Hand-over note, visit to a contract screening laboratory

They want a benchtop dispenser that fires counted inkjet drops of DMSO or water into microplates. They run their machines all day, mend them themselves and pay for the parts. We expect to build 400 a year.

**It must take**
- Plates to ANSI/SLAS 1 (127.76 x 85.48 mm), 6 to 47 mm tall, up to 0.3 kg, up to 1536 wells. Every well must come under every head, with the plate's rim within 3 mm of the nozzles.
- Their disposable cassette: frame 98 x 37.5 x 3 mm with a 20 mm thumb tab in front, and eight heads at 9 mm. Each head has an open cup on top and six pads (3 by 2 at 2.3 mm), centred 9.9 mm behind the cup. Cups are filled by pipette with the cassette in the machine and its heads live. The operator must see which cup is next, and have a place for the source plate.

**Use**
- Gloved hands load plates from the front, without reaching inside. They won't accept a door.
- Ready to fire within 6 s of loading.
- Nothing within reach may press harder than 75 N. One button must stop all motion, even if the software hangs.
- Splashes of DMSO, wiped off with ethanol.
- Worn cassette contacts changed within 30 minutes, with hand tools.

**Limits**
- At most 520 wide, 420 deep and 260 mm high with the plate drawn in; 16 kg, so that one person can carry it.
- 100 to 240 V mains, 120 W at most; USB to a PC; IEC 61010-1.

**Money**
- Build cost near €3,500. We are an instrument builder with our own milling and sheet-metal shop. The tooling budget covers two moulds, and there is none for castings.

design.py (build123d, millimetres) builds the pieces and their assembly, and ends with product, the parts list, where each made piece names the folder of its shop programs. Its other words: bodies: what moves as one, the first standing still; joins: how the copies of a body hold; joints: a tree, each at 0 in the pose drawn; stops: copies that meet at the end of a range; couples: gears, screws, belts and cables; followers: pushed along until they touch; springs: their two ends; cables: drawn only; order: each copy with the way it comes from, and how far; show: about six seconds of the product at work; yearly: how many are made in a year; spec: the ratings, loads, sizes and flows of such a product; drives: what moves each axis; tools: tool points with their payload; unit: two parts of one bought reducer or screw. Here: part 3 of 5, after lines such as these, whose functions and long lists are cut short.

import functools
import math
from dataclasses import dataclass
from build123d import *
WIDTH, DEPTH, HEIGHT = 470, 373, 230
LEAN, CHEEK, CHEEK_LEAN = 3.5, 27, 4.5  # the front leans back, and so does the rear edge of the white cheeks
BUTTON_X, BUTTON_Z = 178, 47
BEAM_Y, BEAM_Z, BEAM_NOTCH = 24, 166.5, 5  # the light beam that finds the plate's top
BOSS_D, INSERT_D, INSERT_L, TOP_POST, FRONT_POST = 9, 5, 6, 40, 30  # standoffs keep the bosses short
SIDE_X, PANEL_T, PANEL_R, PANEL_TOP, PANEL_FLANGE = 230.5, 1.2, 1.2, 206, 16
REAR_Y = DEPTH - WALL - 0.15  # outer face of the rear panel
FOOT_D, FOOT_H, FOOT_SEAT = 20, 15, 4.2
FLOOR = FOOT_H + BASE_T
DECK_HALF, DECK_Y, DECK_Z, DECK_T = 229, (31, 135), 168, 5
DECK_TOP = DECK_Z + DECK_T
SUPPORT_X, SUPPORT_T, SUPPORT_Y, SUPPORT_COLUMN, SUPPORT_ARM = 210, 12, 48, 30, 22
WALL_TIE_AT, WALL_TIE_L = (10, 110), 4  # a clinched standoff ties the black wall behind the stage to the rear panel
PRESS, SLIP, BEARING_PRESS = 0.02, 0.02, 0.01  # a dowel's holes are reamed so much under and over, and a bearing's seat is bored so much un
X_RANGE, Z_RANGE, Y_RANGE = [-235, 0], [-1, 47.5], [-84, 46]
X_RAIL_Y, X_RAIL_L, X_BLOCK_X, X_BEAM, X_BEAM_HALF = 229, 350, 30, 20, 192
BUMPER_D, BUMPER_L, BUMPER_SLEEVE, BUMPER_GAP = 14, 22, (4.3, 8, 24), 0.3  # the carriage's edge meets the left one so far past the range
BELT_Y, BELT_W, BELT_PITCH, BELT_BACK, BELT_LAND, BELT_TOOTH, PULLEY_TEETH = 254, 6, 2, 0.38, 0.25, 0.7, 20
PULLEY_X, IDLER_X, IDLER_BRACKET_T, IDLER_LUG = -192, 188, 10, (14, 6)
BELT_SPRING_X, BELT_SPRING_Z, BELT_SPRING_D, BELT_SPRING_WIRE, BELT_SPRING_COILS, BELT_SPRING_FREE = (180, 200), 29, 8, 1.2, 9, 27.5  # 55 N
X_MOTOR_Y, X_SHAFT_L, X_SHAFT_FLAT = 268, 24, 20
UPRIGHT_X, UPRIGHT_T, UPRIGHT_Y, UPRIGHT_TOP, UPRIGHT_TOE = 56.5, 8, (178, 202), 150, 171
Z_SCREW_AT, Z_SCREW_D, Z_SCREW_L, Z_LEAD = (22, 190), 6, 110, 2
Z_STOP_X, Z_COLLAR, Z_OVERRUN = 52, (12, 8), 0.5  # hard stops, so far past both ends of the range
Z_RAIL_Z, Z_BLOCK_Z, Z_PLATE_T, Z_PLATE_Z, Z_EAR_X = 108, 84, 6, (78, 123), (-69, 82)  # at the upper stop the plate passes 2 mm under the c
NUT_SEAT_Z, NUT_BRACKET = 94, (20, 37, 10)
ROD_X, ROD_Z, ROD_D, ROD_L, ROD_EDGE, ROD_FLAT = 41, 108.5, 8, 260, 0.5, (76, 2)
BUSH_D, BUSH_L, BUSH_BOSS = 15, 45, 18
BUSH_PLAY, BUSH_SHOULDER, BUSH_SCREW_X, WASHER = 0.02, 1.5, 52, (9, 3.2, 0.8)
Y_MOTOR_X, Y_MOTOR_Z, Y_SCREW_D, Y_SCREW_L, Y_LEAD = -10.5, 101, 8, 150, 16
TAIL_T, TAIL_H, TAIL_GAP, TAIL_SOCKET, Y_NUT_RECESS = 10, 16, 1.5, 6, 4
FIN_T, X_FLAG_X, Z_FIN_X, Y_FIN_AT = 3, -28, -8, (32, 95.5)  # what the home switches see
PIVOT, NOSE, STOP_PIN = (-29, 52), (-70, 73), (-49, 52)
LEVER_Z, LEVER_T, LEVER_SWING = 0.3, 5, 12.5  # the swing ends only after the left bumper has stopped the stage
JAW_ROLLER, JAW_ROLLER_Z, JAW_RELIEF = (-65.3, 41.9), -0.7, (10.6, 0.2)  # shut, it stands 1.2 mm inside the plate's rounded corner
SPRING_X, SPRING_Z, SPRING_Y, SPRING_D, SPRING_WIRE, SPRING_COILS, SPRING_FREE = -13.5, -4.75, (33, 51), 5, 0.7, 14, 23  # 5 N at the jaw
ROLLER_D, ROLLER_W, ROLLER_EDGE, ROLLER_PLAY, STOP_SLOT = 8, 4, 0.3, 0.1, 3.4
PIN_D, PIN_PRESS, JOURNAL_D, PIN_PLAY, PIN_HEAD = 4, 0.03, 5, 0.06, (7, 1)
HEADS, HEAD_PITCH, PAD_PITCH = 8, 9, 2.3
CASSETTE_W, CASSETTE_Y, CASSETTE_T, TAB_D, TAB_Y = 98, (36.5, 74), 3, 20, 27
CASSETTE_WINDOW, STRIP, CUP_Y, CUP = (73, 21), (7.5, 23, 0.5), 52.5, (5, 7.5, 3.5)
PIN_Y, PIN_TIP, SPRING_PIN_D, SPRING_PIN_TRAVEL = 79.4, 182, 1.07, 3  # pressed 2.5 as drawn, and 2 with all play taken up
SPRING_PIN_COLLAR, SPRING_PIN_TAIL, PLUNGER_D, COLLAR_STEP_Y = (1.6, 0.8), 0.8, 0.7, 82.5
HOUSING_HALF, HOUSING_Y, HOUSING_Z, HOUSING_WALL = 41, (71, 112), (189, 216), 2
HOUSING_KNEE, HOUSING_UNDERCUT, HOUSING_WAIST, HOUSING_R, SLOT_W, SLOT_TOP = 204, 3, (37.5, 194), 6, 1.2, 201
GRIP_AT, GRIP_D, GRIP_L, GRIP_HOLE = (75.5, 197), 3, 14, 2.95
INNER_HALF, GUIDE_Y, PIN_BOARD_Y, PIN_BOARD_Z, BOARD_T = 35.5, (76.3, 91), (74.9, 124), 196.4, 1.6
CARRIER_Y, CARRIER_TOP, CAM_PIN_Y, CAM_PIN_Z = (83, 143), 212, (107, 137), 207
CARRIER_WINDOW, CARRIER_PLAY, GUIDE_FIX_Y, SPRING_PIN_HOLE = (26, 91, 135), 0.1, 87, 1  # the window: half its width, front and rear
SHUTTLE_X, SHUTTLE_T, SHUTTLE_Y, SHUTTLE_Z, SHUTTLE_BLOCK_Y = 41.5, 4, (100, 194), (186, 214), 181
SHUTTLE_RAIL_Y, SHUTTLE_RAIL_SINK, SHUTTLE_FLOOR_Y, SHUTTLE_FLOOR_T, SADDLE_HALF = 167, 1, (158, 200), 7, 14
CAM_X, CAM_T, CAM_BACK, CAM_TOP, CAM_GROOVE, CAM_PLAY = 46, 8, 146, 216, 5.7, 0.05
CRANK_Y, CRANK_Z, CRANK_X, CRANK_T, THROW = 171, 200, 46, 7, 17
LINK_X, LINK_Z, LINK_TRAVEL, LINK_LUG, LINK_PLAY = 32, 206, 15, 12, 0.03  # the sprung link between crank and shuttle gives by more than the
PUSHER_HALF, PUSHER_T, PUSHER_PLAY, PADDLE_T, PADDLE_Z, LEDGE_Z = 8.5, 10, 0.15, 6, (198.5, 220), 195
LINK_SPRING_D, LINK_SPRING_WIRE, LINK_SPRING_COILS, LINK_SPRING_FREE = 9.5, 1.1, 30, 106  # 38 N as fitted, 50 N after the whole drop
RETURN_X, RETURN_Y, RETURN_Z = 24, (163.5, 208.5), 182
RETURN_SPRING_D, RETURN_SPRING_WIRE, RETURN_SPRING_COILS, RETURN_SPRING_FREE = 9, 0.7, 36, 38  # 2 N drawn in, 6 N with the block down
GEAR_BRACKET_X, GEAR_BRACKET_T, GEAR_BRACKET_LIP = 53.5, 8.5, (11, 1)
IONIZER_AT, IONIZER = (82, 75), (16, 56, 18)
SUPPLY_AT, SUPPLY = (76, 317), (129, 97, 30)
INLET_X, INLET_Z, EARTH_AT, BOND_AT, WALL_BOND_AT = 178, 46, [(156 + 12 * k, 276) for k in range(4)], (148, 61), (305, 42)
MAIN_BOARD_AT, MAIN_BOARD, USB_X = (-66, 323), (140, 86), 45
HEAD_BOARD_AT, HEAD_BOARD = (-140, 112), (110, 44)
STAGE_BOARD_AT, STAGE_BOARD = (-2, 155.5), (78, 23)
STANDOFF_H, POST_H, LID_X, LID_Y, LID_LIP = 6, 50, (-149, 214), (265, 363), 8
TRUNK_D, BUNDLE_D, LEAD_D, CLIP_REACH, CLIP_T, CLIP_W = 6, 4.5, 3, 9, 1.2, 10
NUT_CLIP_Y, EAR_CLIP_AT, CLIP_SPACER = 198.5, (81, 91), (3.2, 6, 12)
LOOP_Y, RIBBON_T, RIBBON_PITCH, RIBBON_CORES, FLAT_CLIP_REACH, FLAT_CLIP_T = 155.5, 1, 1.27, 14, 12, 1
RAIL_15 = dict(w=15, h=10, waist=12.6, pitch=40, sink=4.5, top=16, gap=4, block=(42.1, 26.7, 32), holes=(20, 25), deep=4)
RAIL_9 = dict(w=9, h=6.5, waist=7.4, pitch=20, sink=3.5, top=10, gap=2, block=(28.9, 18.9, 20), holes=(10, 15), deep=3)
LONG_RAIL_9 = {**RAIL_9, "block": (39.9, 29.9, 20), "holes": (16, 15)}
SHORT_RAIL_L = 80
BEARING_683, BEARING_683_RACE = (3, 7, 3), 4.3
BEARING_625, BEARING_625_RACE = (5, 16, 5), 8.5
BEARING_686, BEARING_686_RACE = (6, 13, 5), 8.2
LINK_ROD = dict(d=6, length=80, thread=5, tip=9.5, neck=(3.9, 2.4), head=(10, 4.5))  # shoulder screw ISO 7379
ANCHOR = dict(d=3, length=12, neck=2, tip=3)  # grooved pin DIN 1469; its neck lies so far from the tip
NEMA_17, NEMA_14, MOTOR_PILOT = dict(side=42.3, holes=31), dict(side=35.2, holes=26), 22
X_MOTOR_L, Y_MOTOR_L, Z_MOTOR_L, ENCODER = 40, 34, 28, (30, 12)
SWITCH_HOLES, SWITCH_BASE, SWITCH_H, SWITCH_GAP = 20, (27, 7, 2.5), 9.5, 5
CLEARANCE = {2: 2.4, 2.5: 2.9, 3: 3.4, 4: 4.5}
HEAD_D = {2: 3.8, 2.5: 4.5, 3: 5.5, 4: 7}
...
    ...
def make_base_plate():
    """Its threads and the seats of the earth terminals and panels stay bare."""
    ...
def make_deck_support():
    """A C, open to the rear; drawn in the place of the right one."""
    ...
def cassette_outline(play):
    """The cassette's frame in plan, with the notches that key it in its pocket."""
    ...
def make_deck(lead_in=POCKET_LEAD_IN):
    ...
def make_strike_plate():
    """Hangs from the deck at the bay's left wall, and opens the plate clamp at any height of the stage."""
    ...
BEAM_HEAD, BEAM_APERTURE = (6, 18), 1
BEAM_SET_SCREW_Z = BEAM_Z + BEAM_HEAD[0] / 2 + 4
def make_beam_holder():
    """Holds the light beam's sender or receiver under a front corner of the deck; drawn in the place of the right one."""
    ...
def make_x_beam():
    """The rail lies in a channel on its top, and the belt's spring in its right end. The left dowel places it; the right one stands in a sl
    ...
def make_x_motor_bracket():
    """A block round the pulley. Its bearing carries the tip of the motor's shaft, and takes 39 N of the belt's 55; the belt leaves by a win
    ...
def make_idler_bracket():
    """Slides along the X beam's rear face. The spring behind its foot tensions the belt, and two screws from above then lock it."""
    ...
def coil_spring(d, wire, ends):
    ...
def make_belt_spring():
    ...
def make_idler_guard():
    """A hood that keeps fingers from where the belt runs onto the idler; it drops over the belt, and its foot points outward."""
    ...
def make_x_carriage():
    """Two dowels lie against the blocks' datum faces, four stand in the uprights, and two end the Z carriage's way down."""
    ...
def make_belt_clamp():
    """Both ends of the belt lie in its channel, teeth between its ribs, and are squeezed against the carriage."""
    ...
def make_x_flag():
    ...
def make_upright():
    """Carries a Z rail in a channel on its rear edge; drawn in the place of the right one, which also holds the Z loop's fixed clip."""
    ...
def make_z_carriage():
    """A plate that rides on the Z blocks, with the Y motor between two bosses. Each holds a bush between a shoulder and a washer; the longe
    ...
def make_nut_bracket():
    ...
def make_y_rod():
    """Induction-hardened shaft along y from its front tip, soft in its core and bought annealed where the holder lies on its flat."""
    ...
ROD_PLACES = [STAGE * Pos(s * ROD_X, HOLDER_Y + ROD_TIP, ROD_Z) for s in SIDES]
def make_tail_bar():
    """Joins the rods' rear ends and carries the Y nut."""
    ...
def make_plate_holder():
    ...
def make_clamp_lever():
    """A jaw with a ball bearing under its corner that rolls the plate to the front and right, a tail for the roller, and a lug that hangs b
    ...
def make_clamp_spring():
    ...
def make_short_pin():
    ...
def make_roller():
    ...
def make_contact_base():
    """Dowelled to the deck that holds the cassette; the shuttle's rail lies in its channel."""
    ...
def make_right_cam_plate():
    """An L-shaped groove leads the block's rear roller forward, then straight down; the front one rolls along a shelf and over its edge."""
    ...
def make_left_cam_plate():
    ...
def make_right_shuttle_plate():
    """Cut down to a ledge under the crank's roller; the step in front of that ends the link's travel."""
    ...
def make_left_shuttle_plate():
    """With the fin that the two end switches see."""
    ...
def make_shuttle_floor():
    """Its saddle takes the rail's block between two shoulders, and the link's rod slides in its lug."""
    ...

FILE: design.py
def make_pusher():
    """The crank's roller bears on its paddle. The link's spring draws it back against the lug, and its sole on the shuttle's floor keeps it upright."""
    (left, right), (low, top), sole, edge = about(LINK_X, 2 * PUSHER_HALF), PADDLE_Z, SHUTTLE_FLOOR_TOP + PUSHER_PLAY, CRANK_X - 0.7
    with BuildPart() as pusher:
        with BuildSketch(across(PADDLE_Y)):
            outline((left, sole, 1), (right, sole, 1), (right, low, 2.1), (edge, low, 1), (edge, top, 2), (right - 2.5, top, 3), (left, LINK_Z + 3, 4))
        extrude(amount=PUSHER_T)
        block((right, WIDTH), (0, PADDLE_Y - PADDLE_T), (0, HEIGHT), Mode.SUBTRACT)
        bore([facing((LINK_X, PADDLE_Y, LINK_Z), REAR)], LINK_ROD["thread"], PUSHER_T)
    return pusher.part


def make_link_spring():
    return coil_spring(LINK_SPRING_D, LINK_SPRING_WIRE, LINK_SPRING_Y)


def make_return_spring():
    """Lifts the block and draws the shuttle in. Its hooks lie in the necks of two anchor pins."""
    return coil_spring(RETURN_SPRING_D, RETURN_SPRING_WIRE, RETURN_Y)


def make_gear_motor_bracket():
    """Its bearing, right behind the crank, takes the side load off the gearmotor's shaft."""
    top, (lip, lip_t) = CRANK_Z + 14, GEAR_BRACKET_LIP
    with BuildPart() as bracket:
        with BuildSketch(Plane.YZ.offset(GEAR_BRACKET_X)):
            outline((CRANK_Y - 19, CONTACT_FLOOR), (CRANK_Y + 19, CONTACT_FLOOR), (CRANK_Y + 19, CRANK_Z - 10, 6), (CRANK_Y + 13, top, 6), (CRANK_Y - 13, top, 6), (CRANK_Y - 19, CRANK_Z - 10, 6))
        extrude(amount=GEAR_BRACKET_T)
        seat = facing((GEAR_BRACKET_X + GEAR_BRACKET_T, CRANK_Y, CRANK_Z), RIGHT)
        bore([seat], GEAR_MOTOR["boss"] + 0.1, GEAR_BRACKET_T - lip_t - BEARING_686[2], 0.3)
        bore([seat], BEARING_686[1] - BEARING_PRESS, GEAR_BRACKET_T - lip_t)
        bore([seat], lip, GEAR_BRACKET_T)
        clearance_holes(GEAR_MOTOR_SCREWS, GEAR_BRACKET_T - GEAR_MOTOR_SCREWS.grip)
        tapped_holes(GEAR_BRACKET_SCREWS)
        pressed_holes(CRANK_STOP)
    return bracket.part


CRANK_HUB = 15


def make_crank():
    """Drawn about its axis; a set screw holds it on the flat of the gearmotor's shaft."""
    with BuildPart() as crank:
        with BuildSketch(Plane.YZ.offset(CRANK_X)):
            hub, eye = CRANK_HUB / 2, 4.5
            outline((-hub, -hub, 4), (4, -hub, 6), (THROW + eye, 0.5 - eye, 3.5), (THROW + eye, eye - 0.5, 3.5), (4, hub, 6), (-hub, hub, 4))
        extrude(amount=CRANK_T)
        bore([facing((CRANK_X + CRANK_T, 0, 0), RIGHT)], GEAR_MOTOR["shaft"], CRANK_T, 0.3)
        bore([facing((CRANK_X, THROW, 0), LEFT)], PIN_D, CRANK_T, 0.2)
        bore([facing((CRANK_X + CRANK_T / 2, 0, hub), UP)], 3, hub)
    return crank.part


PIN_FIELD = [(i * PAD_PITCH, j * PAD_PITCH / 2) for i in (-1, 0, 1) for j in SIDES]
SPRING_PINS = [(x + u, PIN_Y + v) for x in HEAD_X for u, v in PIN_FIELD]


def make_pin_carrier():
    """The block's frame: the rollers' pins are pressed into its sides, and the pin board and guide hang under it as one spare part, on screws from above."""
    (front, rear), wide, neck = CARRIER_Y, SHUTTLE_X - CARRIER_PLAY, HOUSING_Y[1] - 10
    with BuildPart() as carrier:
        with BuildSketch(Plane.XY.offset(CARRIER_Z)):
            half_plan = [(INNER_HALF, front, 1), (INNER_HALF, neck, 3.1), (wide, neck, 1), (wide, rear, 2)]
            outline(*half_plan, *[(-x, y, r) for x, y, r in half_plan[::-1]])
            patch((-CARRIER_WINDOW[0], CARRIER_WINDOW[0]), CARRIER_WINDOW[1:], 5.5, Mode.SUBTRACT)  # the board's chips and the flat cable's socket stand in here
        extrude(amount=CARRIER_TOP - CARRIER_Z)
        bore([facing((s * wide, y, CAM_PIN_Z), (s, 0, 0)) for s in SIDES for y in CAM_PIN_Y], PIN_D, wide - CARRIER_WINDOW[0], 0.2)
        clearance_holes(PIN_GUIDE_SCREWS, CARRIER_TOP - PIN_BOARD_Z - PIN_GUIDE_SCREWS.grip)
        slip_holes(GUIDE_DOWELS, gap=BOARD_T)
        tapped_holes(HOUSING_SCREWS, CARRIER_TOP - CARRIER_Z)
    return carrier.part


def make_pin_guide():
    """An insulating bar of PPS, which bears soldering heat. The 48 spring pins drop into it up to their collars; the board then goes over its dowels and their tails, and is soldered."""
    step = PIN_BOARD_Z - SPRING_PIN_COLLAR[1]
    with BuildPart() as guide:
        with BuildSketch(Plane.XY.offset(HOUSING_Z[0])):
            patch((-INNER_HALF, INNER_HALF), GUIDE_Y, 1)
        extrude(amount=PIN_BOARD_Z - HOUSING_Z[0])
        block((-WIDTH, WIDTH), (0, COLLAR_STEP_Y), (step, HEIGHT), Mode.SUBTRACT)
        bore([facing((x, y, step), UP) for x, y in SPRING_PINS], SPRING_PIN_D + 0.03, step - HOUSING_Z[0], 0.15)
        tapped_holes(PIN_GUIDE_SCREWS, GUIDE_DOWELS.grip)
        pressed_holes(GUIDE_DOWELS)
    return guide.part


def make_contact_housing():
    """Black hood of the block; a blue LED shines through the slot over each cup."""
    (front, rear), (low, top), (waist, waist_z), t = HOUSING_Y, HOUSING_Z, HOUSING_WAIST, HOUSING_WALL
    room, neck = INNER_HALF + 0.3, rear - 13.5
    with BuildPart() as housing:
        with BuildSketch(Plane.YZ):
            outline((front + HOUSING_UNDERCUT, low), (GUIDE_Y[1], low), (GUIDE_Y[1] + 5, waist_z), (neck, waist_z), (neck, CARRIER_TOP + 0.3), (rear, CARRIER_TOP + 0.3), (rear, top),
                    (front, top, HOUSING_R), (front, HOUSING_KNEE, 10))
        extrude(amount=HOUSING_HALF, both=True)
        fillet([e for e in housing.edges() if abs(e.center().X) > 1 and e.center().Z > low and (e.center().Y < front + HOUSING_R or e.center().Z > top - 0.1)], 1.5)
        for s in SIDES:
            block((s * waist, s * WIDTH), (0, rear), (low, waist_z), Mode.SUBTRACT)
        with BuildSketch(Plane.YZ):
            outline((front + HOUSING_UNDERCUT + t, low), (rear, low), (rear, top - t), (front + t, top - t, HOUSING_R - t), (front + t, HOUSING_KNEE))
        extrude(amount=room, both=True, mode=Mode.SUBTRACT)
        with Locations(*HOUSING_SCREWS.places()):
            Cylinder(5.5, HOUSING_SCREWS.grip, align=UNDER)
        clearance_holes(HOUSING_SCREWS)
        with BuildSketch(across(front + HOUSING_UNDERCUT + t + 0.2)):
            for x in HEAD_X:
                slot((x, low - 1), (x, SLOT_TOP - SLOT_W / 2), SLOT_W)
        extrude(amount=10, mode=Mode.SUBTRACT)
        bore([facing((s * HOUSING_HALF, *GRIP_AT), (s, 0, 0)) for s in SIDES], GRIP_HOLE, HOUSING_HALF - room)
    return housing.part


# Circuit boards


def bare_board(size, holes):
    with BuildPart() as board:
        with BuildSketch():
            RectangleRounded(*size, 2)
            with Locations(*holes):
                Circle(1.6, mode=Mode.SUBTRACT)
        extrude(amount=BOARD_T)
    return board.part


def make_main_board():
    return bare_board(MAIN_BOARD, MAIN_BOARD_HOLES)


def make_head_board():
    return bare_board(HEAD_BOARD, HEAD_BOARD_HOLES)


def make_stage_board():
    return bare_board(STAGE_BOARD, STAGE_BOARD_HOLES)


PIN_BOARD_HOLES, PIN_BOARD_PILOTS = ([seat[:2] for seat in fixings.seats] for fixings in (PIN_GUIDE_SCREWS, GUIDE_DOWELS))


def make_pin_board():
    with BuildPart() as board:
        with BuildSketch():
            patch((-INNER_HALF, INNER_HALF), PIN_BOARD_Y, 1)
            with Locations(*PIN_BOARD_HOLES):
                Circle(1.35, mode=Mode.SUBTRACT)
            with Locations(*PIN_BOARD_PILOTS):
                Circle(1.6, mode=Mode.SUBTRACT)
            with Locations(*SPRING_PINS):
                Circle(SPRING_PIN_HOLE / 2, mode=Mode.SUBTRACT)
        extrude(amount=BOARD_T)
    return board.part


# Standard parts


def key_socket(z, flats, depth):
    with BuildSketch(Plane.XY.offset(z), mode=Mode.PRIVATE) as socket:
        RegularPolygon(flats / 2, 6, major_radius=False)
    extrude(socket.sketch, amount=-depth, mode=Mode.SUBTRACT)


@functools.cache
def make_screw(head, d, length):
    r, rim = d / 2, HEAD_D[d] / 2
    tip = [(r, 0.3 - length), (r - 0.3, -length), (0, -length)]
    with BuildPart() as screw:
        if head == CAP:
            add(turned((0, d), (rim - 0.3, d), (rim, d - 0.3), (rim, 0), (r, 0), *tip))
            key_socket(d, {2.5: 2, 3: 2.5, 4: 3}[d], d / 2)
        elif head == BUTTON:
            add(turned((0, 0.55 * d), (0.45 * d, 0.55 * d), (0.78 * d, 0.36 * d), (0.95 * d, 0.1 * d), (0.95 * d, 0), (r, 0), *tip))
            key_socket(0.55 * d, (d + 1) / 2, 0.35 * d)
        elif head == SUNK:
            add(turned((0, 0), (1.12 * d, 0), (r, -0.62 * d), *tip))
            key_socket(0, (d + 1) / 2, 0.37 * d)
        else:
            with BuildSketch():
                RegularPolygon(STANDOFF_FLATS[d] / 2, 6, major_radius=False)
            extrude(amount=length)
            Cylinder(r, STANDOFF_STUD[d], align=UNDER)
            bore([Pos(0, 0, length)], d, min(length - 1.5, 2 * d))
    return screw.part


def fitted(screws):
    return [screws.unit * place * make_screw(screws.head, screws.d, screws.length) for place in screws.places()]


def make_set_screw(length):
    with BuildPart() as screw:
        add(turned((0, 0), (1.5, 0), (1.5, 0.35 - length), (1.15, -length), (0, -length)))
        key_socket(0, 1.5, 2)
    return screw.part


def make_dowel(d, length):
    with BuildPart() as dowel:
        Cylinder(d / 2, length, align=ON)
        chamfer(dowel.edges().filter_by(GeomType.CIRCLE), d / 10)
    return dowel.part


def pressed(dowels):
    return [dowels.unit * place * make_dowel(dowels.d, dowels.length) for place in dowels.places()]


def make_ring(inside, outside, width):
    with BuildPart() as ring:
        Cylinder(outside / 2, width, align=ON)
        Hole(inside / 2)
    return ring.part


def make_link_rod():
    """Its shoulder ends on z = 0."""
    r, (neck, neck_l), (head, height) = LINK_ROD, LINK_ROD["neck"], LINK_ROD["head"]
    shank, thread, top = (r["d"] - LINK_PLAY) / 2, r["thread"] / 2, r["length"] + height
    with BuildPart() as rod:
        add(turned((0, top), (head / 2 - 0.4, top), (head / 2, top - 0.4), (head / 2, r["length"]), (shank, r["length"]), (shank, 0), (neck / 2, 0), (neck / 2, -neck_l),
                   (thread, -neck_l), (thread, 0.5 - r["tip"]), (thread - 0.5, -r["tip"]), (0, -r["tip"])))
        key_socket(top, 3, 2.4)
    return rod.part


def make_spring_anchor():
    """Its neck lies on z = 0."""
    r, neck, tip, tail = ANCHOR["d"] / 2, ANCHOR["neck"] / 2, ANCHOR["tip"], ANCHOR["tip"] - ANCHOR["length"]
    with BuildPart() as anchor:
        add(turned((0, tip), (r, tip), (r, 0.4), (neck, 0.4), (neck, -0.4), (r, -0.4), (r, tail + 0.3), (r - 0.3, tail), (0, tail)))
    return anchor.part


def make_z_collar():
    d, width = Z_COLLAR
    with BuildPart() as collar:
        Cylinder(d / 2, width, align=ON)
        chamfer(collar.edges().filter_by(GeomType.CIRCLE), 0.4)
        Hole(Z_SCREW_D / 2 + 0.02)
        bore([facing((d / 2, 0, width / 2), RIGHT)], 3, d / 2)
    return collar.part


def make_nut():
    with BuildPart() as nut:
        with BuildSketch():
            RegularPolygon(3.5, 6, major_radius=False)
            Circle(2, mode=Mode.SUBTRACT)
        extrude(amount=3.2)
    return nut.part


def make_washer():
    outside, inside, t = WASHER
    with BuildPart() as washer:
        Cylinder(outside / 2, t, align=UNDER)
        Hole(inside / 2)
    return washer.part


def make_insert():
    with BuildPart() as insert:
        Cylinder(INSERT_D / 2, INSERT_L, align=UNDER)
        Hole(2)
    return insert.part


def make_clinch_nut():
    with BuildPart() as nut:
        add(turned((1.5, 1.5), (3.15, 1.5), (3.15, 0), (CLINCH_HOLE / 2, 0), (CLINCH_HOLE / 2, -0.9), (1.5, -0.9)))
    return nut.part


def make_clinch_standoff():
    with BuildPart() as standoff:
        Cylinder(CLINCH_HOLE / 2, WALL_TIE_L, align=ON)
        Hole(1.5)
    return standoff.part


def make_rubber_foot(d, height, seat, screw):
    hole, sink = screw / 2 + 0.15, 1.13 * screw
    with BuildPart() as foot:
        add(turned((hole, 0), (d / 2, 0), (0.42 * d, -height), (sink, -height), (sink, -seat), (hole, -seat)))
        fillet(foot.edges().filter_by(GeomType.CIRCLE).group_by(Axis.Z)[0].sort_by(SortBy.RADIUS)[-1], 0.1 * height)
    return foot.part


def make_bumper():
    """Polyurethane bonded round a steel sleeve; its screw clamps only the sleeve."""
    hole, sleeve, height = BUMPER_SLEEVE
    with BuildPart() as bumper:
        Cylinder(sleeve / 2, height, align=ON)
        with Locations((0, 0, height / 2)):
            Cylinder(BUMPER_D / 2, BUMPER_L)
        Hole(hole / 2)
    return bumper.part


def make_cable_clip(d):
    """A P-clip round a cable that runs along x."""
    r = d / 2 + CLIP_T
    with BuildPart() as clip:
        with BuildSketch(Plane.YZ):
            with Locations((0, r)):
                Circle(r)
            patch((0, CLIP_REACH + 4), (0, 2 * CLIP_T))
            with Locations((0, r)):
                Circle(d / 2, mode=Mode.SUBTRACT)
        extrude(amount=CLIP_W / 2, both=True)
        with Locations((0, CLIP_REACH)):
            Hole(CLEARANCE[3] / 2)
    return clip.part


def make_flat_clip(holes=(FLAT_CLIP_REACH,)):
    """A clip across a ribbon that runs along x: a hairpin with one screw, or a bridge with two."""
    half = RIBBON_CORES * RIBBON_PITCH / 2 + 0.2
    with BuildPart() as clip:
        with BuildSketch(Plane.YZ):
            patch((min(-half - FLAT_CLIP_T, holes[0] - 3), holes[-1] + 3), (0, FLAT_CLIP_H), 0.5)
            patch((-half, half), about(FLAT_CLIP_H / 2, RIBBON_T), mode=Mode.SUBTRACT)
        extrude(amount=CLIP_W / 2, both=True)
        with Locations(*[(0, y) for y in holes]):
            Hole(CLEARANCE[3] / 2)
    return clip.part


def make_ring_terminal():
    with BuildPart() as terminal:
        with BuildSketch():
            Circle(4.25)
            patch((0, 9), (-2, 2))
            Circle(2.15, mode=Mode.SUBTRACT)
        extrude(amount=EARTH_SCREWS.grip)
        with BuildSketch(Plane.YZ.offset(7.8)):
            with Locations((0, 2.45)):
                Circle(2.4)
                Circle(1.3, mode=Mode.SUBTRACT)
        extrude(amount=10.5)
    return terminal.part


# Guides, motors and drives


def rail_section(size, play):
    w, n, h = size["w"] / 2 + play, size["waist"] / 2 + play, size["h"]
    half = [(w, -play), (w, 0.45 * h), (n, 0.58 * h), (n, 0.68 * h), (w, 0.8 * h), (w, h + play)]
    with BuildSketch(Plane.YZ) as section:
        outline(*half, *[(-y, z) for y, z in half[::-1]])
    return section.sketch


def make_rail(size, length, holes):
    with BuildPart() as rail:
        extrude(rail_section(size, 0), amount=length / 2, both=True)
        with Locations(*[(x, 0, size["h"]) for x in holes]):
            CounterBoreHole(1.75, 3, size["sink"])
    return rail.part


def make_rail_block(size):
    (length, steel, width), height = size["block"], size["top"] - size["gap"]
    with BuildPart() as carriage:
        with Locations((0, 0, size["gap"])):
            Box(steel, width, height, align=ON)
            Box(length, width - 0.6, height - 0.5, align=ON)  # end caps with wipers
        extrude(rail_section(size, 0.04), amount=length, both=True, mode=Mode.SUBTRACT)
        bore([Pos(x, y, size["top"]) for x, y in block_holes(size)], 3, size["deep"])
    return carriage.part


def block_holes(size):
    return grid((0, 0), size["holes"][0] / 2, size["holes"][1] / 2)


def make_ball_bush():
    with BuildPart() as bush:
        Cylinder(BUSH_D / 2, BUSH_L, align=ON)
        chamfer(bush.edges().filter_by(GeomType.CIRCLE), 0.3)
        bore([facing((0, 0, 0), DOWN), Pos(0, 0, BUSH_L)], BUSH_D - 3, 0.5)  # the lip seals lie in these
        Hole(ROD_D / 2 + 0.02)
    return bush.part


MOTOR_CAPS, MOTOR_THREAD = (8, 9), 4.5


def motor_holes(size):
    return grid((0, 0), size["holes"] / 2, size["holes"] / 2)


def make_stepper_caps(size, length, shaft_d):
    """NEMA flange on z = 0; the leads plug in at -y."""
    side, (front, rear) = size["side"], MOTOR_CAPS
    with BuildPart() as caps:
        Box(side, side, front, align=UNDER)
        with Locations((0, 0, -length)):
            Box(side, side, rear, align=ON)
        chamfer(caps.edges().filter_by(Axis.Z), side / 10)
        Cylinder(MOTOR_PILOT / 2, 2, align=ON)
        Hole(shaft_d / 2 + 0.04)
        bore([Pos(x, y, 0) for x, y in motor_holes(size)], 3, MOTOR_THREAD)
        with Locations((0, -side / 2, rear / 2 - length)):
            Box(16, 12, 5, mode=Mode.SUBTRACT)
    return caps.part


def make_stepper_stator(size, length, shaft_d):
    side, (front, rear) = size["side"], MOTOR_CAPS
    with BuildPart() as stator:
        with Locations((0, 0, -front)):
            Box(side, side, length - front - rear, align=UNDER)
        chamfer(stator.edges().filter_by(Axis.Z), side / 8)
        Hole(ROTOR_D * side / 2 + 0.2)
    return stator.part


ROTOR_D = 0.6  # of the motor's side


def make_stepper_rotor(size, length, shaft_d, reach, flat=0):
    """Rotor and shaft; on the Y and Z motors the shaft is the lead screw."""
    front, rear = MOTOR_CAPS
    with BuildPart() as rotor:
        with Locations((0, 0, 1 - length)):
            Cylinder(shaft_d / 2, reach + length - 1, align=ON)
        chamfer(rotor.edges().group_by(Axis.Z)[-1], 0.5)
        with Locations((0, 0, -front - 0.3)):
            Cylinder(ROTOR_D * size["side"] / 2, length - front - rear - 0.6, align=UNDER)
        if flat:
            block((shaft_d / 2 - 0.5, shaft_d), (-shaft_d, shaft_d), (reach - flat, reach), Mode.SUBTRACT)
    return rotor.part


def make_encoder(length):
    d, height = ENCODER
    with BuildPart() as encoder:
        with Locations((0, 0, -length)):
            Cylinder(d / 2, height, align=UNDER)
        fillet(encoder.edges().group_by(Axis.Z)[0], 1.5)
        with Locations((0, -d / 2, -length - height / 2)):
            Box(11, 10, 4.5, mode=Mode.SUBTRACT)
    return encoder.part


Y_NUT, Z_NUT, NUT_FLANGE = (22, 10.2, 10), (26, 12, 12), 3.5  # flange, barrel and the barrel's length


def make_y_nut():
    flange, barrel, length = Y_NUT
    with BuildPart() as nut:
        Cylinder(flange / 2, NUT_FLANGE, align=ON)
        with Locations((0, 0, -length)):
            Cylinder(barrel / 2, length + NUT_FLANGE + 1.5, align=ON)
        Hole(Y_SCREW_D / 2 + 0.05)
        with PolarLocations(8, 4):
            Hole(1.75)
    return nut.part


def make_z_nut():
    flange, barrel, length = Z_NUT
    with BuildPart() as nut:
        with BuildSketch():
            Circle(flange / 2)
            Rectangle(NUT_BRACKET[0] - 1, flange, mode=Mode.INTERSECT)
        extrude(amount=NUT_FLANGE)
        Cylinder(barrel / 2, NUT_FLANGE + length, align=ON)
        Hole(Z_SCREW_D / 2 + 0.05)
        with Locations(*[(0, y - Z_SCREW_AT[1]) for _, y, _ in Z_NUT_SCREWS.seats]):
            Hole(1.7)
    return nut.part


PULLEY_FACE, PULLEY_FLANGE, PULLEY_HUB = 7, (16, 1), 7


def toothed_wheel(bore_d):
    """A flanged GT2 wheel, its tooth face centred on z = 0."""
    d, t = PULLEY_FLANGE
    with BuildPart() as wheel:
        with BuildSketch():
            Circle(PULLEY_R - BELT_LAND - 0.01)
            with PolarLocations(PULLEY_R - BELT_LAND, PULLEY_TEETH, 180 / PULLEY_TEETH):
                Rectangle(2 * BELT_TOOTH + 0.1, 1.2, mode=Mode.SUBTRACT)
        extrude(amount=PULLEY_FACE / 2, both=True)
        with Locations(*[(0, 0, s * (PULLEY_FACE + t) / 2) for s in SIDES]):
            Cylinder(d / 2, t)
        Hole(bore_d / 2)
    return wheel.part


PULLEY_SCREW_Z = -PULLEY_FACE / 2 - PULLEY_FLANGE[1] - PULLEY_HUB / 2


def make_pulley():
    with BuildPart() as pulley:
        add(toothed_wheel(5))
        with Locations((0, 0, PULLEY_SCREW_Z)):
            Cylinder(PULLEY_FLANGE[0] / 2, PULLEY_HUB)
        Hole(2.5)
        bore([facing((PULLEY_FLANGE[0] / 2, 0, PULLEY_SCREW_Z), RIGHT)], 3, PULLEY_FLANGE[0] / 2)
    return pulley.part


def make_idler_wheel():
    return toothed_wheel(6.6)


def make_idler_race():
    """The inner rings of the idler's two ball bearings, with their spacer."""
    with BuildPart() as race:
        Cylinder(3.25, IDLER_SCREW.grip)
        Hole(2.02)
    return race.part


def make_belt():
    """GT2 belt round the pulley, at the origin, and the idler."""
    span, turn = IDLER_X - PULLEY_X, math.pi * PULLEY_R

    def point(s, height):
        lap, s = divmod(s, span + turn)
        angle = max(s - span, 0) / PULLEY_R
        x, y = min(s, span) + (PULLEY_R + height) * math.sin(angle), (PULLEY_R + height) * math.cos(angle)
        return (span - x, -y) if lap else (x, y)

    tooth = [(-0.58, -BELT_LAND), (-0.3, -BELT_LAND - BELT_TOOTH), (0.3, -BELT_LAND - BELT_TOOTH), (0.58, -BELT_LAND)]
    with BuildPart() as belt:
        with BuildSketch(mode=Mode.PRIVATE) as back:
            slot((0, 0), (span, 0), 2 * (PULLEY_R + BELT_BACK))
        teeth = Wire.make_polygon([point((k + 0.5) * BELT_PITCH + u, h) for k in range(2 * span // BELT_PITCH + PULLEY_TEETH) for u, h in tooth])
        extrude(Face(back.wire(), [teeth]), amount=BELT_W, dir=UP, clean=False)
    return belt.part


GEAR_MOTOR = dict(d=28, gearbox=33, can=38, shaft=6, reach=16, flat=12, boss=16)
GEAR_MOTOR_HOLES = grid((0, 0), *[11 / math.sqrt(2)] * 2)


def make_gear_motor():
    g = GEAR_MOTOR
    back = -g["gearbox"] - g["can"]
    with BuildPart() as motor:
        add(turned((0, 2), (g["boss"] / 2, 2), (g["boss"] / 2, 0), (g["d"] / 2, 0), (g["d"] / 2, -g["gearbox"]), (g["d"] / 2 - 0.3, -g["gearbox"]), (g["d"] / 2 - 0.3, back), (5, back), (5, back - 3), (0, back - 3)))
        bore([Pos(0, 0, 2)], g["shaft"] + 0.08, 14)
        bore([Pos(x, y, 0) for x, y in GEAR_MOTOR_HOLES], 3, 5)
        with Locations(*[(0, s * 10, back) for s in SIDES]):
            Box(2.8, 0.5, 6, align=UNDER)  # terminals
    return motor.part


def make_gear_motor_shaft():
    g = GEAR_MOTOR
    with BuildPart() as shaft:
        add(turned((0, -11.9), (g["shaft"] / 2, -11.9), (g["shaft"] / 2, g["reach"] - 0.4), (g["shaft"] / 2 - 0.4, g["reach"]), (0, g["reach"])))
        block((g["shaft"] / 2 - 0.5, g["shaft"]), (-g["shaft"], g["shaft"]), (g["reach"] - g["flat"], g["reach"]), Mode.SUBTRACT)
    return shaft.part


# Electric parts


def make_slot_switch():
    """The slot runs along y."""
    with BuildPart() as switch:
        with BuildSketch():
            RectangleRounded(*SWITCH_BASE[:2], 2)
        extrude(amount=SWITCH_BASE[2])
        with Locations(*[(s * (SWITCH_GAP / 2 + 2.1), 0) for s in SIDES]):
            Box(4.2, SWITCH_BASE[1], SWITCH_H, align=ON)
        with Locations(*[(s * SWITCH_HOLES / 2, 0) for s in SIDES]):
            Hole(1.6)
    return switch.part


def make_beam_head():
    """Its aperture narrows the beam, so that it is broken 1 to 1.5 mm under the deck."""
    d, length = BEAM_HEAD
    with BuildPart() as head:
        add(turned((0, 0), (d / 2 - 0.02, 0), (d / 2 - 0.02, length), (BEAM_APERTURE / 2, length), (BEAM_APERTURE / 2, length - 0.6), (0, length - 0.6)))
    return head.part


def make_ionizer():
    """Hangs by its flange in the deck; three emitters point down behind the bars of a guard."""
    w, length, height = IONIZER
    with BuildPart() as ionizer:
        with BuildSketch(Plane.XY.offset(-DECK_T)):
            RectangleRounded(w, length, 3.2)
        extrude(amount=height)
        with BuildSketch():
            RectangleRounded(w, length + 20, 3.2)
        extrude(amount=IONIZER_SCREWS.grip)
        with Locations(*[(0, y - IONIZER_AT[1]) for _, y, _ in IONIZER_SCREWS.seats]):
            Hole(1.7)
        with Locations(*[(0, k * 17, -DECK_T) for k in (-1, 0, 1)]):
            Cylinder(5.5, 7, align=ON, mode=Mode.SUBTRACT)
            with Locations((0, 0, 2)):
                Cone(0.1, 0.8, 5, align=ON)
            with GridLocations(0, 4.5, 1, 2):
                Box(12, 1, 1, align=ON)
    return ionizer.part


BARREL_Z = (HOUSING_Z[0] - 1, CARRIER_Z + 0.6)


def make_spring_pin_barrels():
    (low, top), r, tail = BARREL_Z, SPRING_PIN_D / 2, SPRING_PIN_TAIL / 2
    collar, step = SPRING_PIN_COLLAR[0] / 2, PIN_BOARD_Z - SPRING_PIN_COLLAR[1]
    with BuildPart() as barrels:
        with Locations(*SPRING_PINS):
            add(turned((0.38, low), (r, low), (r, step), (collar, step), (collar, PIN_BOARD_Z), (tail, PIN_BOARD_Z), (tail, top - 0.3), (tail - 0.2, top), (0, top),
                       (0, low + 2 + SPRING_PIN_TRAVEL), (0.38, low + 2 + SPRING_PIN_TRAVEL)))
    return barrels.part


def make_spring_pin_plungers():
    """Their tips are round."""
    with BuildPart() as plunger:
        Cylinder(PLUNGER_D / 2, BARREL_Z[0] + 2 - PIN_TIP, align=ON)
        fillet(plunger.edges().sort_by(Axis.Z)[0], PLUNGER_D / 2 - 0.05)
    with BuildPart() as plungers:
        with Locations(*[(x, y, PIN_TIP) for x, y in SPRING_PINS]):
            add(plunger.part)
    return plungers.part


def make_button_body():
    with BuildPart() as body:
        add(turned((0, -3.1), (6.1, -3.1), (6.1, 1.75), (7.2, 1.75), (7.2, 2), (8.2, 2), (9, 1.2), (9, 0), (8, 0), (8, -15), (7, -15), (7, -26), (0, -26)))
        with Locations((-4, 0, -26), (4, 0, -26), (0, -4, -26), (0, 4, -26)):
            Box(0.5, 2.8, 7, align=UNDER)
    return body.part


def make_button_cap():
    with BuildPart() as cap:
        add(turned((0, -0.5), (6, -0.5), (6, 2.05), (5.75, 2.3), (0, 2.3)))
    return cap.part


def make_button_nut():
    with BuildPart() as nut:
        with BuildSketch(Plane.XY.offset(-2)):
            RegularPolygon(9, 6, major_radius=False)
            Circle(8.04, mode=Mode.SUBTRACT)
        extrude(amount=-3)
    return nut.part


SUPPLY_STEP, SUPPLY_THREAD, SUPPLY_TERMINALS = 17, 4, [-40.75 + 9.5 * k for k in range(7)]  # L, N, earth, 0 V twice, 24 V twice


def make_supply():
    length, width, height = SUPPLY
    edge = length / 2 - SUPPLY_STEP
    with BuildPart() as supply:
        block((-length / 2, edge), (-width / 2, width / 2), (0, height))
        Box(length, width, 2.5, align=ON)
        block((edge, length / 2 - 2), (SUPPLY_TERMINALS[0] - 5.5, SUPPLY_TERMINALS[-1] + 5.5), (0, height - 5))
        with Locations(*[(edge + SUPPLY_STEP / 2, y, height - 13) for y in SUPPLY_TERMINALS]):
            Box(SUPPLY_STEP, 8, 8, align=ON, mode=Mode.SUBTRACT)
            Cylinder(3.3, 2.5, align=ON)
        with BuildSketch(Plane.XY.offset(height)):
            with Locations((-SUPPLY_STEP / 2, 0)):
                with GridLocations(8, 42, 12, 2):
                    Rectangle(3, 34)
        extrude(amount=-1, mode=Mode.SUBTRACT)
        bore([facing((x - SUPPLY_AT[0], y - SUPPLY_AT[1], 0), DOWN) for x, y, _ in SUPPLY_SCREWS.seats], 3, SUPPLY_THREAD)
    return supply.part

def make_terminal_cover():
    length, _, height = SUPPLY
    with BuildPart() as cover:
        row = SUPPLY_TERMINALS[0] - 5.5, SUPPLY_TERMINALS[-1] + 5.5
        block((length / 2 - SUPPLY_STEP + 0.3, length / 2), row, (height - 1.7, height - 0.5))
        block((length / 2 - 1.2, length / 2), row, (height - 7.5, height - 0.5))
    return cover.part


INLET_SOCKET, INLET_SWITCH, INLET_BEHIND = -13.5, 14, 24


def make_inlet():
    """IEC 60320 C14 inlet, fuse drawer and the well of a two-pole switch."""
    t = INLET_SCREWS.grip
    with BuildPart() as inlet:
        with BuildSketch():
            outline((-15.5, -25.75, 2), (15.5, -25.75, 2), (26, 0, 5), (15.5, 25.75, 2), (-15.5, 25.75, 2), (-26, 0, 5))
        extrude(amount=t)
        with BuildSketch():
            RectangleRounded(27.1, 47.1, 2.3)
        extrude(amount=-INLET_BEHIND)
        with BuildSketch(Plane.XY.offset(t)):
            with Locations((0, INLET_SOCKET)):
                outline((-12.3, -8.3), (12.3, -8.3), (12.3, 3.3), (7.3, 8.3), (-7.3, 8.3), (-12.3, 3.3))
        extrude(amount=-16.5, mode=Mode.SUBTRACT)
        with Locations((-7, INLET_SOCKET - 2, t - 17), (7, INLET_SOCKET - 2, t - 17), (0, INLET_SOCKET + 2, t - 17)):
            Box(2, 4, 15.5, align=ON)
        with Locations((0, INLET_SOCKET, -INLET_BEHIND), (-4, INLET_SWITCH, -INLET_BEHIND), (4, INLET_SWITCH, -INLET_BEHIND)):
            Box(0.8, 4.8, 8, align=UNDER)
        with Locations((0, INLET_SWITCH, t)):
            Box(19.2, 13, 18, mode=Mode.SUBTRACT)
        with BuildSketch(Plane.XY.offset(t)):
            Rectangle(24, 8)
            Rectangle(23, 7, mode=Mode.SUBTRACT)
        extrude(amount=-1.5, mode=Mode.SUBTRACT)
        with Locations((-20, 0, t), (20, 0, t)):
            CounterSinkHole(1.7, 3.4, counter_sink_angle=90)
    return inlet.part


def make_inlet_rocker():
    with BuildPart() as rocker:
        with BuildSketch(Plane.XZ):
            outline((-8.8, 3.2), (0, 1.8), (8.8, 3.2), (8.2, -3), (-8.2, -3))
        extrude(amount=6.3, both=True)
    return rocker.part


# The T8 dispensehead cassette, which lies in the deck's pocket for use

STRIP_Y = (CUP_Y - 8.5, CUP_Y - 8.5 + STRIP[1])


def make_cassette_frame():
    with BuildPart() as frame:
        extrude(cassette_outline(0), amount=CASSETTE_T)
        with BuildSketch():
            patch((-CASSETTE_WINDOW[0] / 2, CASSETTE_WINDOW[0] / 2), (STRIP_Y[1] - CASSETTE_WINDOW[1], STRIP_Y[1]), 0.5)
        extrude(amount=CASSETTE_T, mode=Mode.SUBTRACT)
        block((-CASSETTE_WINDOW[0] / 2, CASSETTE_WINDOW[0] / 2), STRIP_Y, (0, STRIP[2]), Mode.SUBTRACT)
        bore([Pos(0, TAB_Y, CASSETTE_T)], TAB_D - 4, 1, 0.9)  # a dish for the thumb
    return frame.part


def make_cassette_strips():
    """Each circuit strip carries six pads, a cup and, underneath, a die."""
    with BuildPart() as strips:
        with Locations(*[(x, sum(STRIP_Y) / 2) for x in HEAD_X]):
            Box(*STRIP, align=ON)
        with Locations(*[(x, CUP_Y) for x in HEAD_X]):
            Hole(0.4)
    return strips.part


def make_cassette_cups():
    """Each is an oblong hopper with a round lug at both ends."""
    w, length, height = CUP
    with BuildPart() as cup:
        Box(w, length, height, align=ON)
        with Locations(*[(0, s * length / 2) for s in SIDES]):
            Cylinder(1.3, height / 2, align=ON)
        with BuildSketch(Plane.XY.offset(height)):
            Rectangle(w - 1, length - 1)
        with BuildSketch():
            Rectangle(1, 1.4)
        loft(mode=Mode.SUBTRACT)
    with BuildPart() as cups:
        with Locations(*[(x, CUP_Y, STRIP[2]) for x in HEAD_X]):
            add(cup.part)
    return cups.part


def make_cassette_dies():
    """The liquid passes the slot to the nozzles along its sides."""
    with BuildPart() as dies:
        with Locations(*[(x, CUP_Y) for x in HEAD_X]):
            Box(1.5, 2.3, 0.6, align=UNDER)
            Box(0.5, 0.9, 0.6, align=UNDER, mode=Mode.SUBTRACT)
    return dies.part


# Where the units stand

X_MOTOR, Y_MOTOR, Z_MOTOR = (NEMA_17, X_MOTOR_L, 5), (NEMA_17, Y_MOTOR_L, Y_SCREW_D), (NEMA_14, Z_MOTOR_L, Z_SCREW_D)
X_MOTOR_PLACE = facing((PULLEY_X, X_MOTOR_Y, PULLEY_Z), FRONT, UP)
Y_MOTOR_PLACE = STAGE * facing((Y_MOTOR_X, Z_PLATE_Y, Y_MOTOR_Z), REAR, LEFT)
Z_MOTOR_PLACE = STAGE * Pos(*Z_SCREW_AT, CARRIAGE_Z)
PULLEY_PLACE, IDLER_PLACE = (facing((x, BELT_Y, PULLEY_Z), FRONT, UP) for x in (PULLEY_X, IDLER_X))
GEAR_MOTOR_PLACE = CONTACT * facing((GEAR_BRACKET_X + GEAR_BRACKET_T, CRANK_Y, CRANK_Z), LEFT, UP)
CRANK_PLACE = CONTACT * Pos(0, CRANK_Y, CRANK_Z) * Rot(CRANK_START, 0, 0)
X_BEARING = facing((PULLEY_X, X_BEARING_Y, PULLEY_Z), REAR)
CRANK_BEARING = CONTACT * facing((GEAR_BRACKET_X + GEAR_BRACKET_LIP[1], CRANK_Y, CRANK_Z), RIGHT)
BUTTON_PLACE = facing((BUTTON_X, front_y(BUTTON_Z), BUTTON_Z), (0, -1, tan(LEAN)))
INLET_PLACE = facing((INLET_X, REAR_Y, INLET_Z), REAR, UP)
ROCKER_PLACE = INLET_PLACE * Pos(0, INLET_SWITCH, 2) * Rot(0, -9, 0)
CASSETTE_PLACE = CONTACT * Pos(0, 0, POCKET_Z)
BOND_PLACES = [facing((BOND_AT[0], REAR_INNER, BOND_AT[1]), FRONT, LEFT), facing((SUPPORT_X + SUPPORT_T / 2, *WALL_BOND_AT), LEFT, REAR)]
ALONG_Y = Rot(0, 0, 90)
CAM_ROLLERS = [CONTACT * facing((s * (CAM_X + ROLLER_PLAY), y, CAM_PIN_Z), (s, 0, 0)) for s in SIDES for y in CAM_PIN_Y]
SLOT_ROLLERS = [place * Pos(0, 0, -ROLLER_W - 3 * ROLLER_PLAY) for place in CAM_ROLLERS]
CRANK_ROLLER = CRANK_PLACE * facing((CRANK_X - 2 * ROLLER_PLAY, THROW, 0), LEFT)
NOSE_ROLLER = HOLDER * facing((*NOSE, LEVER_Z - 2 * ROLLER_PLAY), DOWN)
OVER_ROLLER = Pos(0, 0, ROLLER_W + ROLLER_PLAY)
JAW_BEARING = HOLDER * Pos(*JAW_ROLLER, JAW_ROLLER_Z)
Z_COLLAR_PLACE = STAGE * Pos(*Z_SCREW_AT, NUT_SEAT_Z + NUT_FLANGE + Z_NUT[2] + Z_RANGE[1] + Z_OVERRUN) * Rot(0, 0, -90)

if __name__ == "__main__":
    assembly = Compound(children=[
        CASE * make_base_plate(),  # Base plate-1
        *[Pos(x, y, FOOT_H) * make_rubber_foot(FOOT_D, FOOT_H, FOOT_SEAT, 4) for x, y in FEET],  # Foot
        *fitted(FOOT_SCREWS),  # Foot screw
        *pressed(BASE_DOWELS),  # Base dowel
        *[Pos(x, 0, 0) * make_deck_support() for x in (-2 * SUPPORT_X, 0)],  # Deck support
        *fitted(SUPPORT_SCREWS),  # Support screw
        *pressed(DECK_DOWELS),  # Deck dowel
        CASE * make_deck(),  # Deck-1
        *fitted(DECK_SCREWS),  # Deck screw
        CASE * make_strike_plate(),  # Strike plate-1
        *fitted(STRIKE_SCREWS),  # Strike screw
        *[Pos(x, 0, 0) * make_beam_holder() for x in (-2 * BEAM_HOLDER_X, 0)],  # Beam holder
        *fitted(BEAM_HOLDER_SCREWS),  # Beam holder screw
        facing((-BEAM_HOLDER_X - BEAM_HOLDER[0] / 2, BEAM_Y, BEAM_Z), RIGHT) * make_beam_head(),  # Beam sender-1
        facing((BEAM_HOLDER_X + BEAM_HOLDER[0] / 2, BEAM_Y, BEAM_Z), LEFT) * make_beam_head(),  # Beam receiver-1
        *[Pos(s * BEAM_HOLDER_X, BEAM_Y, BEAM_SET_SCREW_Z - 0.02) * make_set_screw(4) for s in SIDES],  # Beam set screw
        Pos(*IONIZER_AT, DECK_TOP) * make_ionizer(),  # Ionizer-1
        *fitted(IONIZER_SCREWS),  # Ionizer screw

        CASE * make_top_cover(),  # Top cover-1
        *[place * make_insert() for place in TOP_STANDOFFS.places()],  # Top insert
        *fitted(TOP_STANDOFFS),  # Top standoff
        *fitted(TOP_COVER_SCREWS),  # Top cover screw
        *fitted(SKIRT_SCREWS),  # Skirt screw
        CASE * make_front_cover(),  # Front cover-1
        *[place * make_insert() for place in FRONT_STANDOFFS.places()],  # Front insert
        *fitted(FRONT_STANDOFFS),  # Front standoff
        *fitted(FRONT_COVER_SCREWS),  # Front cover screw
        CASE * make_recess_wall(),  # Recess wall-1
        *fitted(RECESS_SCREWS),  # Recess screw
        *fitted(WING_SCREWS),  # Wing screw
        CASE * make_left_panel(),  # Left panel-1
        CASE * make_right_panel(),  # Right panel-1
        *[place * Rot(180, 0, 0) * make_clinch_nut() for place in REAR_SCREWS.places(2 * PANEL_T)],  # Side nut
        *fitted(SIDE_SCREWS),  # Side screw
        CASE * make_rear_panel(),  # Rear panel-1
        *[place * Rot(180, 0, 0) * make_clinch_nut() for s in (SKIRT_SCREWS, INLET_SCREWS) for place in s.places(s.grip + PANEL_T)],  # Rear nut
        *fitted(REAR_SCREWS),  # Rear screw
        CASE * make_bay_wall(),  # Bay wall-1
        *fitted(LINER_SCREWS[0]),  # Left wall screw
        *fitted(LINER_SCREWS[1]),  # Right wall screw
        *[place * make_clinch_standoff() for place in WALL_TIE_SCREW.places(PANEL_T + WALL_TIE_L)],  # Wall tie
        *fitted(WALL_TIE_SCREW),  # Wall tie screw

        CASE * make_x_beam(),  # X beam-1
        *fitted(X_BEAM_SCREWS),  # X beam screw
        Pos(0, X_RAIL_Y, X_BEAM_TOP) * make_rail(RAIL_15, X_RAIL_L, X_RAIL_HOLES),  # X rail-1
        *fitted(X_RAIL_SCREWS),  # X rail screw
        *[Pos(s * BUMPER_X, X_RAIL_Y, X_BEAM_TOP) * make_bumper() for s in SIDES],  # Bumper
        *fitted(BUMPER_SCREWS),  # Bumper screw
        CASE * make_x_motor_bracket(),  # X motor bracket-1
        *fitted(X_BRACKET_SCREWS),  # X bracket screw
        X_BEARING * make_ring(BEARING_625_RACE + 0.3, *BEARING_625[1:]),  # X bearing-1
        X_BEARING * make_ring(BEARING_625[0], BEARING_625_RACE, BEARING_625[2]),  # X bearing race-1
        X_MOTOR_PLACE * make_stepper_caps(*X_MOTOR),  # X motor-1
        X_MOTOR_PLACE * make_stepper_stator(*X_MOTOR),  # X stator-1
        X_MOTOR_PLACE * make_stepper_rotor(*X_MOTOR, X_SHAFT_L, X_SHAFT_FLAT),  # X rotor-1
        X_MOTOR_PLACE * make_encoder(X_MOTOR_L),  # X encoder-1
        *fitted(X_MOTOR_SCREWS),  # X motor screw
        PULLEY_PLACE * make_pulley(),  # Pulley-1
        PULLEY_PLACE * facing((7, 0, PULLEY_SCREW_Z), RIGHT) * make_set_screw(5),  # Pulley set screw-1
        CASE * make_idler_bracket(),  # Idler bracket-1
        facing((BELT_SPRING_X[0], X_RAIL_Y, BELT_SPRING_Z), RIGHT) * make_belt_spring(),  # Belt spring-1
        *fitted(IDLER_BRACKET_SCREWS),  # Idler bracket screw
        IDLER_PLACE * make_idler_wheel(),  # Idler-1
        IDLER_PLACE * make_idler_race(),  # Idler race-1
        *fitted(IDLER_SCREW),  # Idler screw
        facing((PULLEY_X, BELT_Y + BELT_W / 2, PULLEY_Z), FRONT) * make_belt(),  # Belt-1
        CASE * make_idler_guard(),  # Idler guard-1
        *fitted(GUARD_SCREWS),  # Guard screw
        Pos(*X_HOME_AT, FLOOR) * ALONG_Y * make_slot_switch(),  # X home switch-1
        *fitted(X_HOME_SCREWS),  # X home screw

        *[STAGE * Pos(s * X_BLOCK_X, X_RAIL_Y, X_BEAM_TOP) * make_rail_block(RAIL_15) for s in SIDES],  # X block
        STAGE * make_x_carriage(),  # X carriage-1
        *pressed(X_BLOCK_DOWELS),  # X block dowel
        *pressed(UPRIGHT_DOWELS),  # Upright dowel
        *pressed(Z_STOP_PINS),  # Z stop pin
        *fitted(X_BLOCK_SCREWS),  # X block screw
        STAGE * make_belt_clamp(),  # Belt clamp-1
        *fitted(BELT_CLAMP_SCREWS),  # Belt clamp screw
        STAGE * make_x_flag(),  # X flag-1
        *fitted(X_FLAG_SCREWS),  # X flag screw
        Z_MOTOR_PLACE * make_stepper_caps(*Z_MOTOR),  # Z motor-1
        Z_MOTOR_PLACE * make_stepper_stator(*Z_MOTOR),  # Z stator-1
        Z_MOTOR_PLACE * make_stepper_rotor(*Z_MOTOR, Z_SCREW_L),  # Z lead screw-1
        Z_COLLAR_PLACE * make_z_collar(),  # Z collar-1
        Z_COLLAR_PLACE * facing((Z_COLLAR[0] / 2, 0, Z_COLLAR[1] / 2), RIGHT) * make_set_screw(3),  # Collar set screw-1
        *fitted(Z_MOTOR_SCREWS),  # Z motor screw
        *[STAGE * Pos(x, 0, 0) * make_upright() for x in (-2 * UPRIGHT_X, 0)],  # Upright
        *fitted(UPRIGHT_SCREWS),  # Upright screw
        *[STAGE * facing((s * UPRIGHT_X, UPRIGHT_Y[1], Z_RAIL_Z), REAR, UP) * make_rail(RAIL_9, SHORT_RAIL_L, SHORT_RAIL_HOLES) for s in SIDES],  # Z rail
        *fitted(Z_RAIL_SCREWS),  # Z rail screw
        STAGE * Pos(*Z_HOME_AT, CARRIAGE_TOP) * ALONG_Y * make_slot_switch(),  # Z home switch-1
        *fitted(Z_HOME_SCREWS),  # Z home screw
        *fitted(STAGE_STANDOFFS),  # Stage standoff
        STAGE * Pos(*STAGE_BOARD_AT, CARRIAGE_TOP + STANDOFF_H) * make_stage_board(),  # Stage board-1
        *fitted(STAGE_BOARD_SCREWS),  # Stage board screw
        *fitted(LOOP_STANDOFF),  # Loop standoff
        STAGE * Pos(LOOP_CLIP_X, LOOP_Y, CARRIAGE_TOP + STANDOFF_H) * make_flat_clip(about(0, 2 * FLAT_CLIP_REACH)),  # Loop clip-1
        *fitted(LOOP_CLIP_SCREW),  # Loop clip screw
        STAGE * SPACER_PLACE * make_ring(*CLIP_SPACER),  # Clip spacer-1
        STAGE * BOARD_CLIP * make_cable_clip(BUNDLE_D),  # Bundle clip-1
        *fitted(BOARD_CLIP_SCREW),  # Board clip screw
        STAGE * UPRIGHT_CLIP * make_cable_clip(BUNDLE_D),  # Bundle clip-2
        *fitted(UPRIGHT_CLIP_SCREW),  # Upright clip screw

        *[STAGE * facing((s * UPRIGHT_X, UPRIGHT_Y[1], Z_BLOCK_Z), REAR, UP) * make_rail_block(RAIL_9) for s in SIDES],  # Z block
        STAGE * make_z_carriage(),  # Z carriage-1
        *fitted(Z_BLOCK_SCREWS),  # Z block screw
        STAGE * make_nut_bracket(),  # Nut bracket-1
        *fitted(NUT_BRACKET_SCREWS),  # Nut bracket screw
        STAGE * Pos(*Z_SCREW_AT, NUT_SEAT_Z) * make_z_nut(),  # Z nut-1
        *fitted(Z_NUT_SCREWS),  # Z nut screw
        *[STAGE * facing((s * ROD_X, Z_PLATE_BACK, ROD_Z), FRONT) * make_ball_bush() for s in SIDES],  # Ball bush
        *[STAGE * place * make_washer() for place in BUSH_SCREWS.places()],  # Bush washer
        *fitted(BUSH_SCREWS),  # Bush screw
        Y_MOTOR_PLACE * make_stepper_caps(*Y_MOTOR),  # Y motor-1
        Y_MOTOR_PLACE * make_stepper_stator(*Y_MOTOR),  # Y stator-1
        Y_MOTOR_PLACE * make_stepper_rotor(*Y_MOTOR, Y_SCREW_L),  # Y lead screw-1
        Y_MOTOR_PLACE * make_encoder(Y_MOTOR_L),  # Y encoder-1
        *fitted(Y_MOTOR_SCREWS),  # Y motor screw
        STAGE * facing((Y_FIN_AT[0], Z_PLATE_BACK, Y_FIN_AT[1]), REAR) * make_slot_switch(),  # Y home switch-1
        *fitted(Y_HOME_SCREWS),  # Y home screw
        STAGE * EAR_CLIP * make_cable_clip(BUNDLE_D),  # Bundle clip-3
        *fitted(EAR_CLIP_SCREW),  # Ear clip screw
        STAGE * NUT_CLIP * make_cable_clip(BUNDLE_D),  # Bundle clip-4
        *fitted(NUT_CLIP_SCREW),  # Nut clip screw

        *[place * make_y_rod() for place in ROD_PLACES],  # Y rod
        STAGE * make_tail_bar(),  # Tail bar-1
        *fitted(TAIL_SCREWS),  # Tail screw
        STAGE * facing((Y_MOTOR_X, TAIL_Y + TAIL_T - Y_NUT_RECESS, Y_MOTOR_Z), REAR) * make_y_nut(),  # Y nut-1
        *fitted(Y_NUT_SCREWS),  # Y nut screw
        HOLDER * make_plate_holder(),  # Plate holder-1
        *fitted(HOLDER_SCREWS),  # Holder screw
        *pressed(STOP_PINS),  # Stop pin
        HOLDER * facing((SPRING_X, SPRING_Y[0], SPRING_Z), REAR) * make_clamp_spring(),  # Clamp spring-1

        HOLDER * make_clamp_lever(),  # Clamp lever-1
        HOLDER * Pos(*PIVOT, LEVER_Z + LEVER_T - PIN_HEAD[1]) * make_short_pin(),  # Short pin-1
        *pressed(JAW_PIN),  # Jaw pin
        JAW_BEARING * make_ring(BEARING_683[0], BEARING_683_RACE, BEARING_683[2]),  # Jaw race-1
        JAW_BEARING * make_ring(BEARING_683_RACE + 0.3, *BEARING_683[1:]),  # Jaw roller-1
        NOSE_ROLLER * make_roller(),  # Clamp roller-1
        NOSE_ROLLER * OVER_ROLLER * make_short_pin(),  # Short pin-2

        *pressed(CONTACT_DOWELS),  # Contact dowel
        CONTACT * make_contact_base(),  # Contact base-1
        *fitted(CONTACT_FRONT_SCREWS),  # Contact front screw
        *fitted(CONTACT_REAR_SCREWS),  # Contact rear screw
        CONTACT * make_left_cam_plate(),  # Left cam plate-1
        CONTACT * make_right_cam_plate(),  # Right cam plate-1
        *fitted(CAM_SCREWS),  # Cam screw
        CONTACT * Pos(0, SHUTTLE_RAIL_Y, SHUTTLE_RAIL_Z) * ALONG_Y * make_rail(RAIL_9, SHORT_RAIL_L, SHORT_RAIL_HOLES),  # Shuttle rail-1
        *fitted(SHUTTLE_RAIL_SCREWS),  # Shuttle rail screw
        *[CONTACT * Pos(x, y, CONTACT_FLOOR) * make_slot_switch() for x, y in END_SWITCH_AT],  # End switch
        *fitted(END_SWITCH_SCREWS),  # End switch screw
        CONTACT * make_gear_motor_bracket(),  # Gear motor bracket-1
        *pressed(CRANK_STOP),  # Crank stop
        CRANK_BEARING * make_ring(BEARING_686_RACE + 0.3, *BEARING_686[1:]),  # Crank bearing-1
        CRANK_BEARING * make_ring(BEARING_686[0], BEARING_686_RACE, BEARING_686[2]),  # Crank bearing race-1
        *fitted(GEAR_BRACKET_SCREWS),  # Gear bracket screw
        GEAR_MOTOR_PLACE * make_gear_motor(),  # Gear motor-1
        GEAR_MOTOR_PLACE * Rot(0, 0, -CRANK_START) * make_gear_motor_shaft(),  # Gear motor shaft-1
        *fitted(GEAR_MOTOR_SCREWS),  # Gear motor screw
        CRANK_PLACE * make_crank(),  # Crank-1
        CRANK_PLACE * Pos(CRANK_X + CRANK_T / 2, 0, CRANK_HUB / 2) * make_set_screw(5),  # Crank set screw-1
        CRANK_ROLLER * make_roller(),  # Crank roller-1
        CRANK_ROLLER * OVER_ROLLER * make_short_pin(),  # Short pin-3
        CONTACT * Pos(0, SHUTTLE_BLOCK_Y, SHUTTLE_RAIL_Z) * ALONG_Y * make_rail_block(LONG_RAIL_9),  # Shuttle block-1
        CONTACT * make_shuttle_floor(),  # Shuttle floor-1
        *fitted(SHUTTLE_BLOCK_SCREWS),  # Shuttle block screw
        CONTACT * make_left_shuttle_plate(),  # Left shuttle plate-1
        CONTACT * make_right_shuttle_plate(),  # Right shuttle plate-1
        *fitted(SHUTTLE_SCREWS[0]),  # Left shuttle screw
        *fitted(SHUTTLE_SCREWS[1]),  # Right shuttle screw
        CONTACT * make_pusher(),  # Pusher-1
        CONTACT * facing((LINK_X, PADDLE_Y, LINK_Z), REAR) * make_link_rod(),  # Link rod-1
        CONTACT * facing((LINK_X, LINK_SPRING_Y[0], LINK_Z), REAR) * make_link_spring(),  # Link spring-1
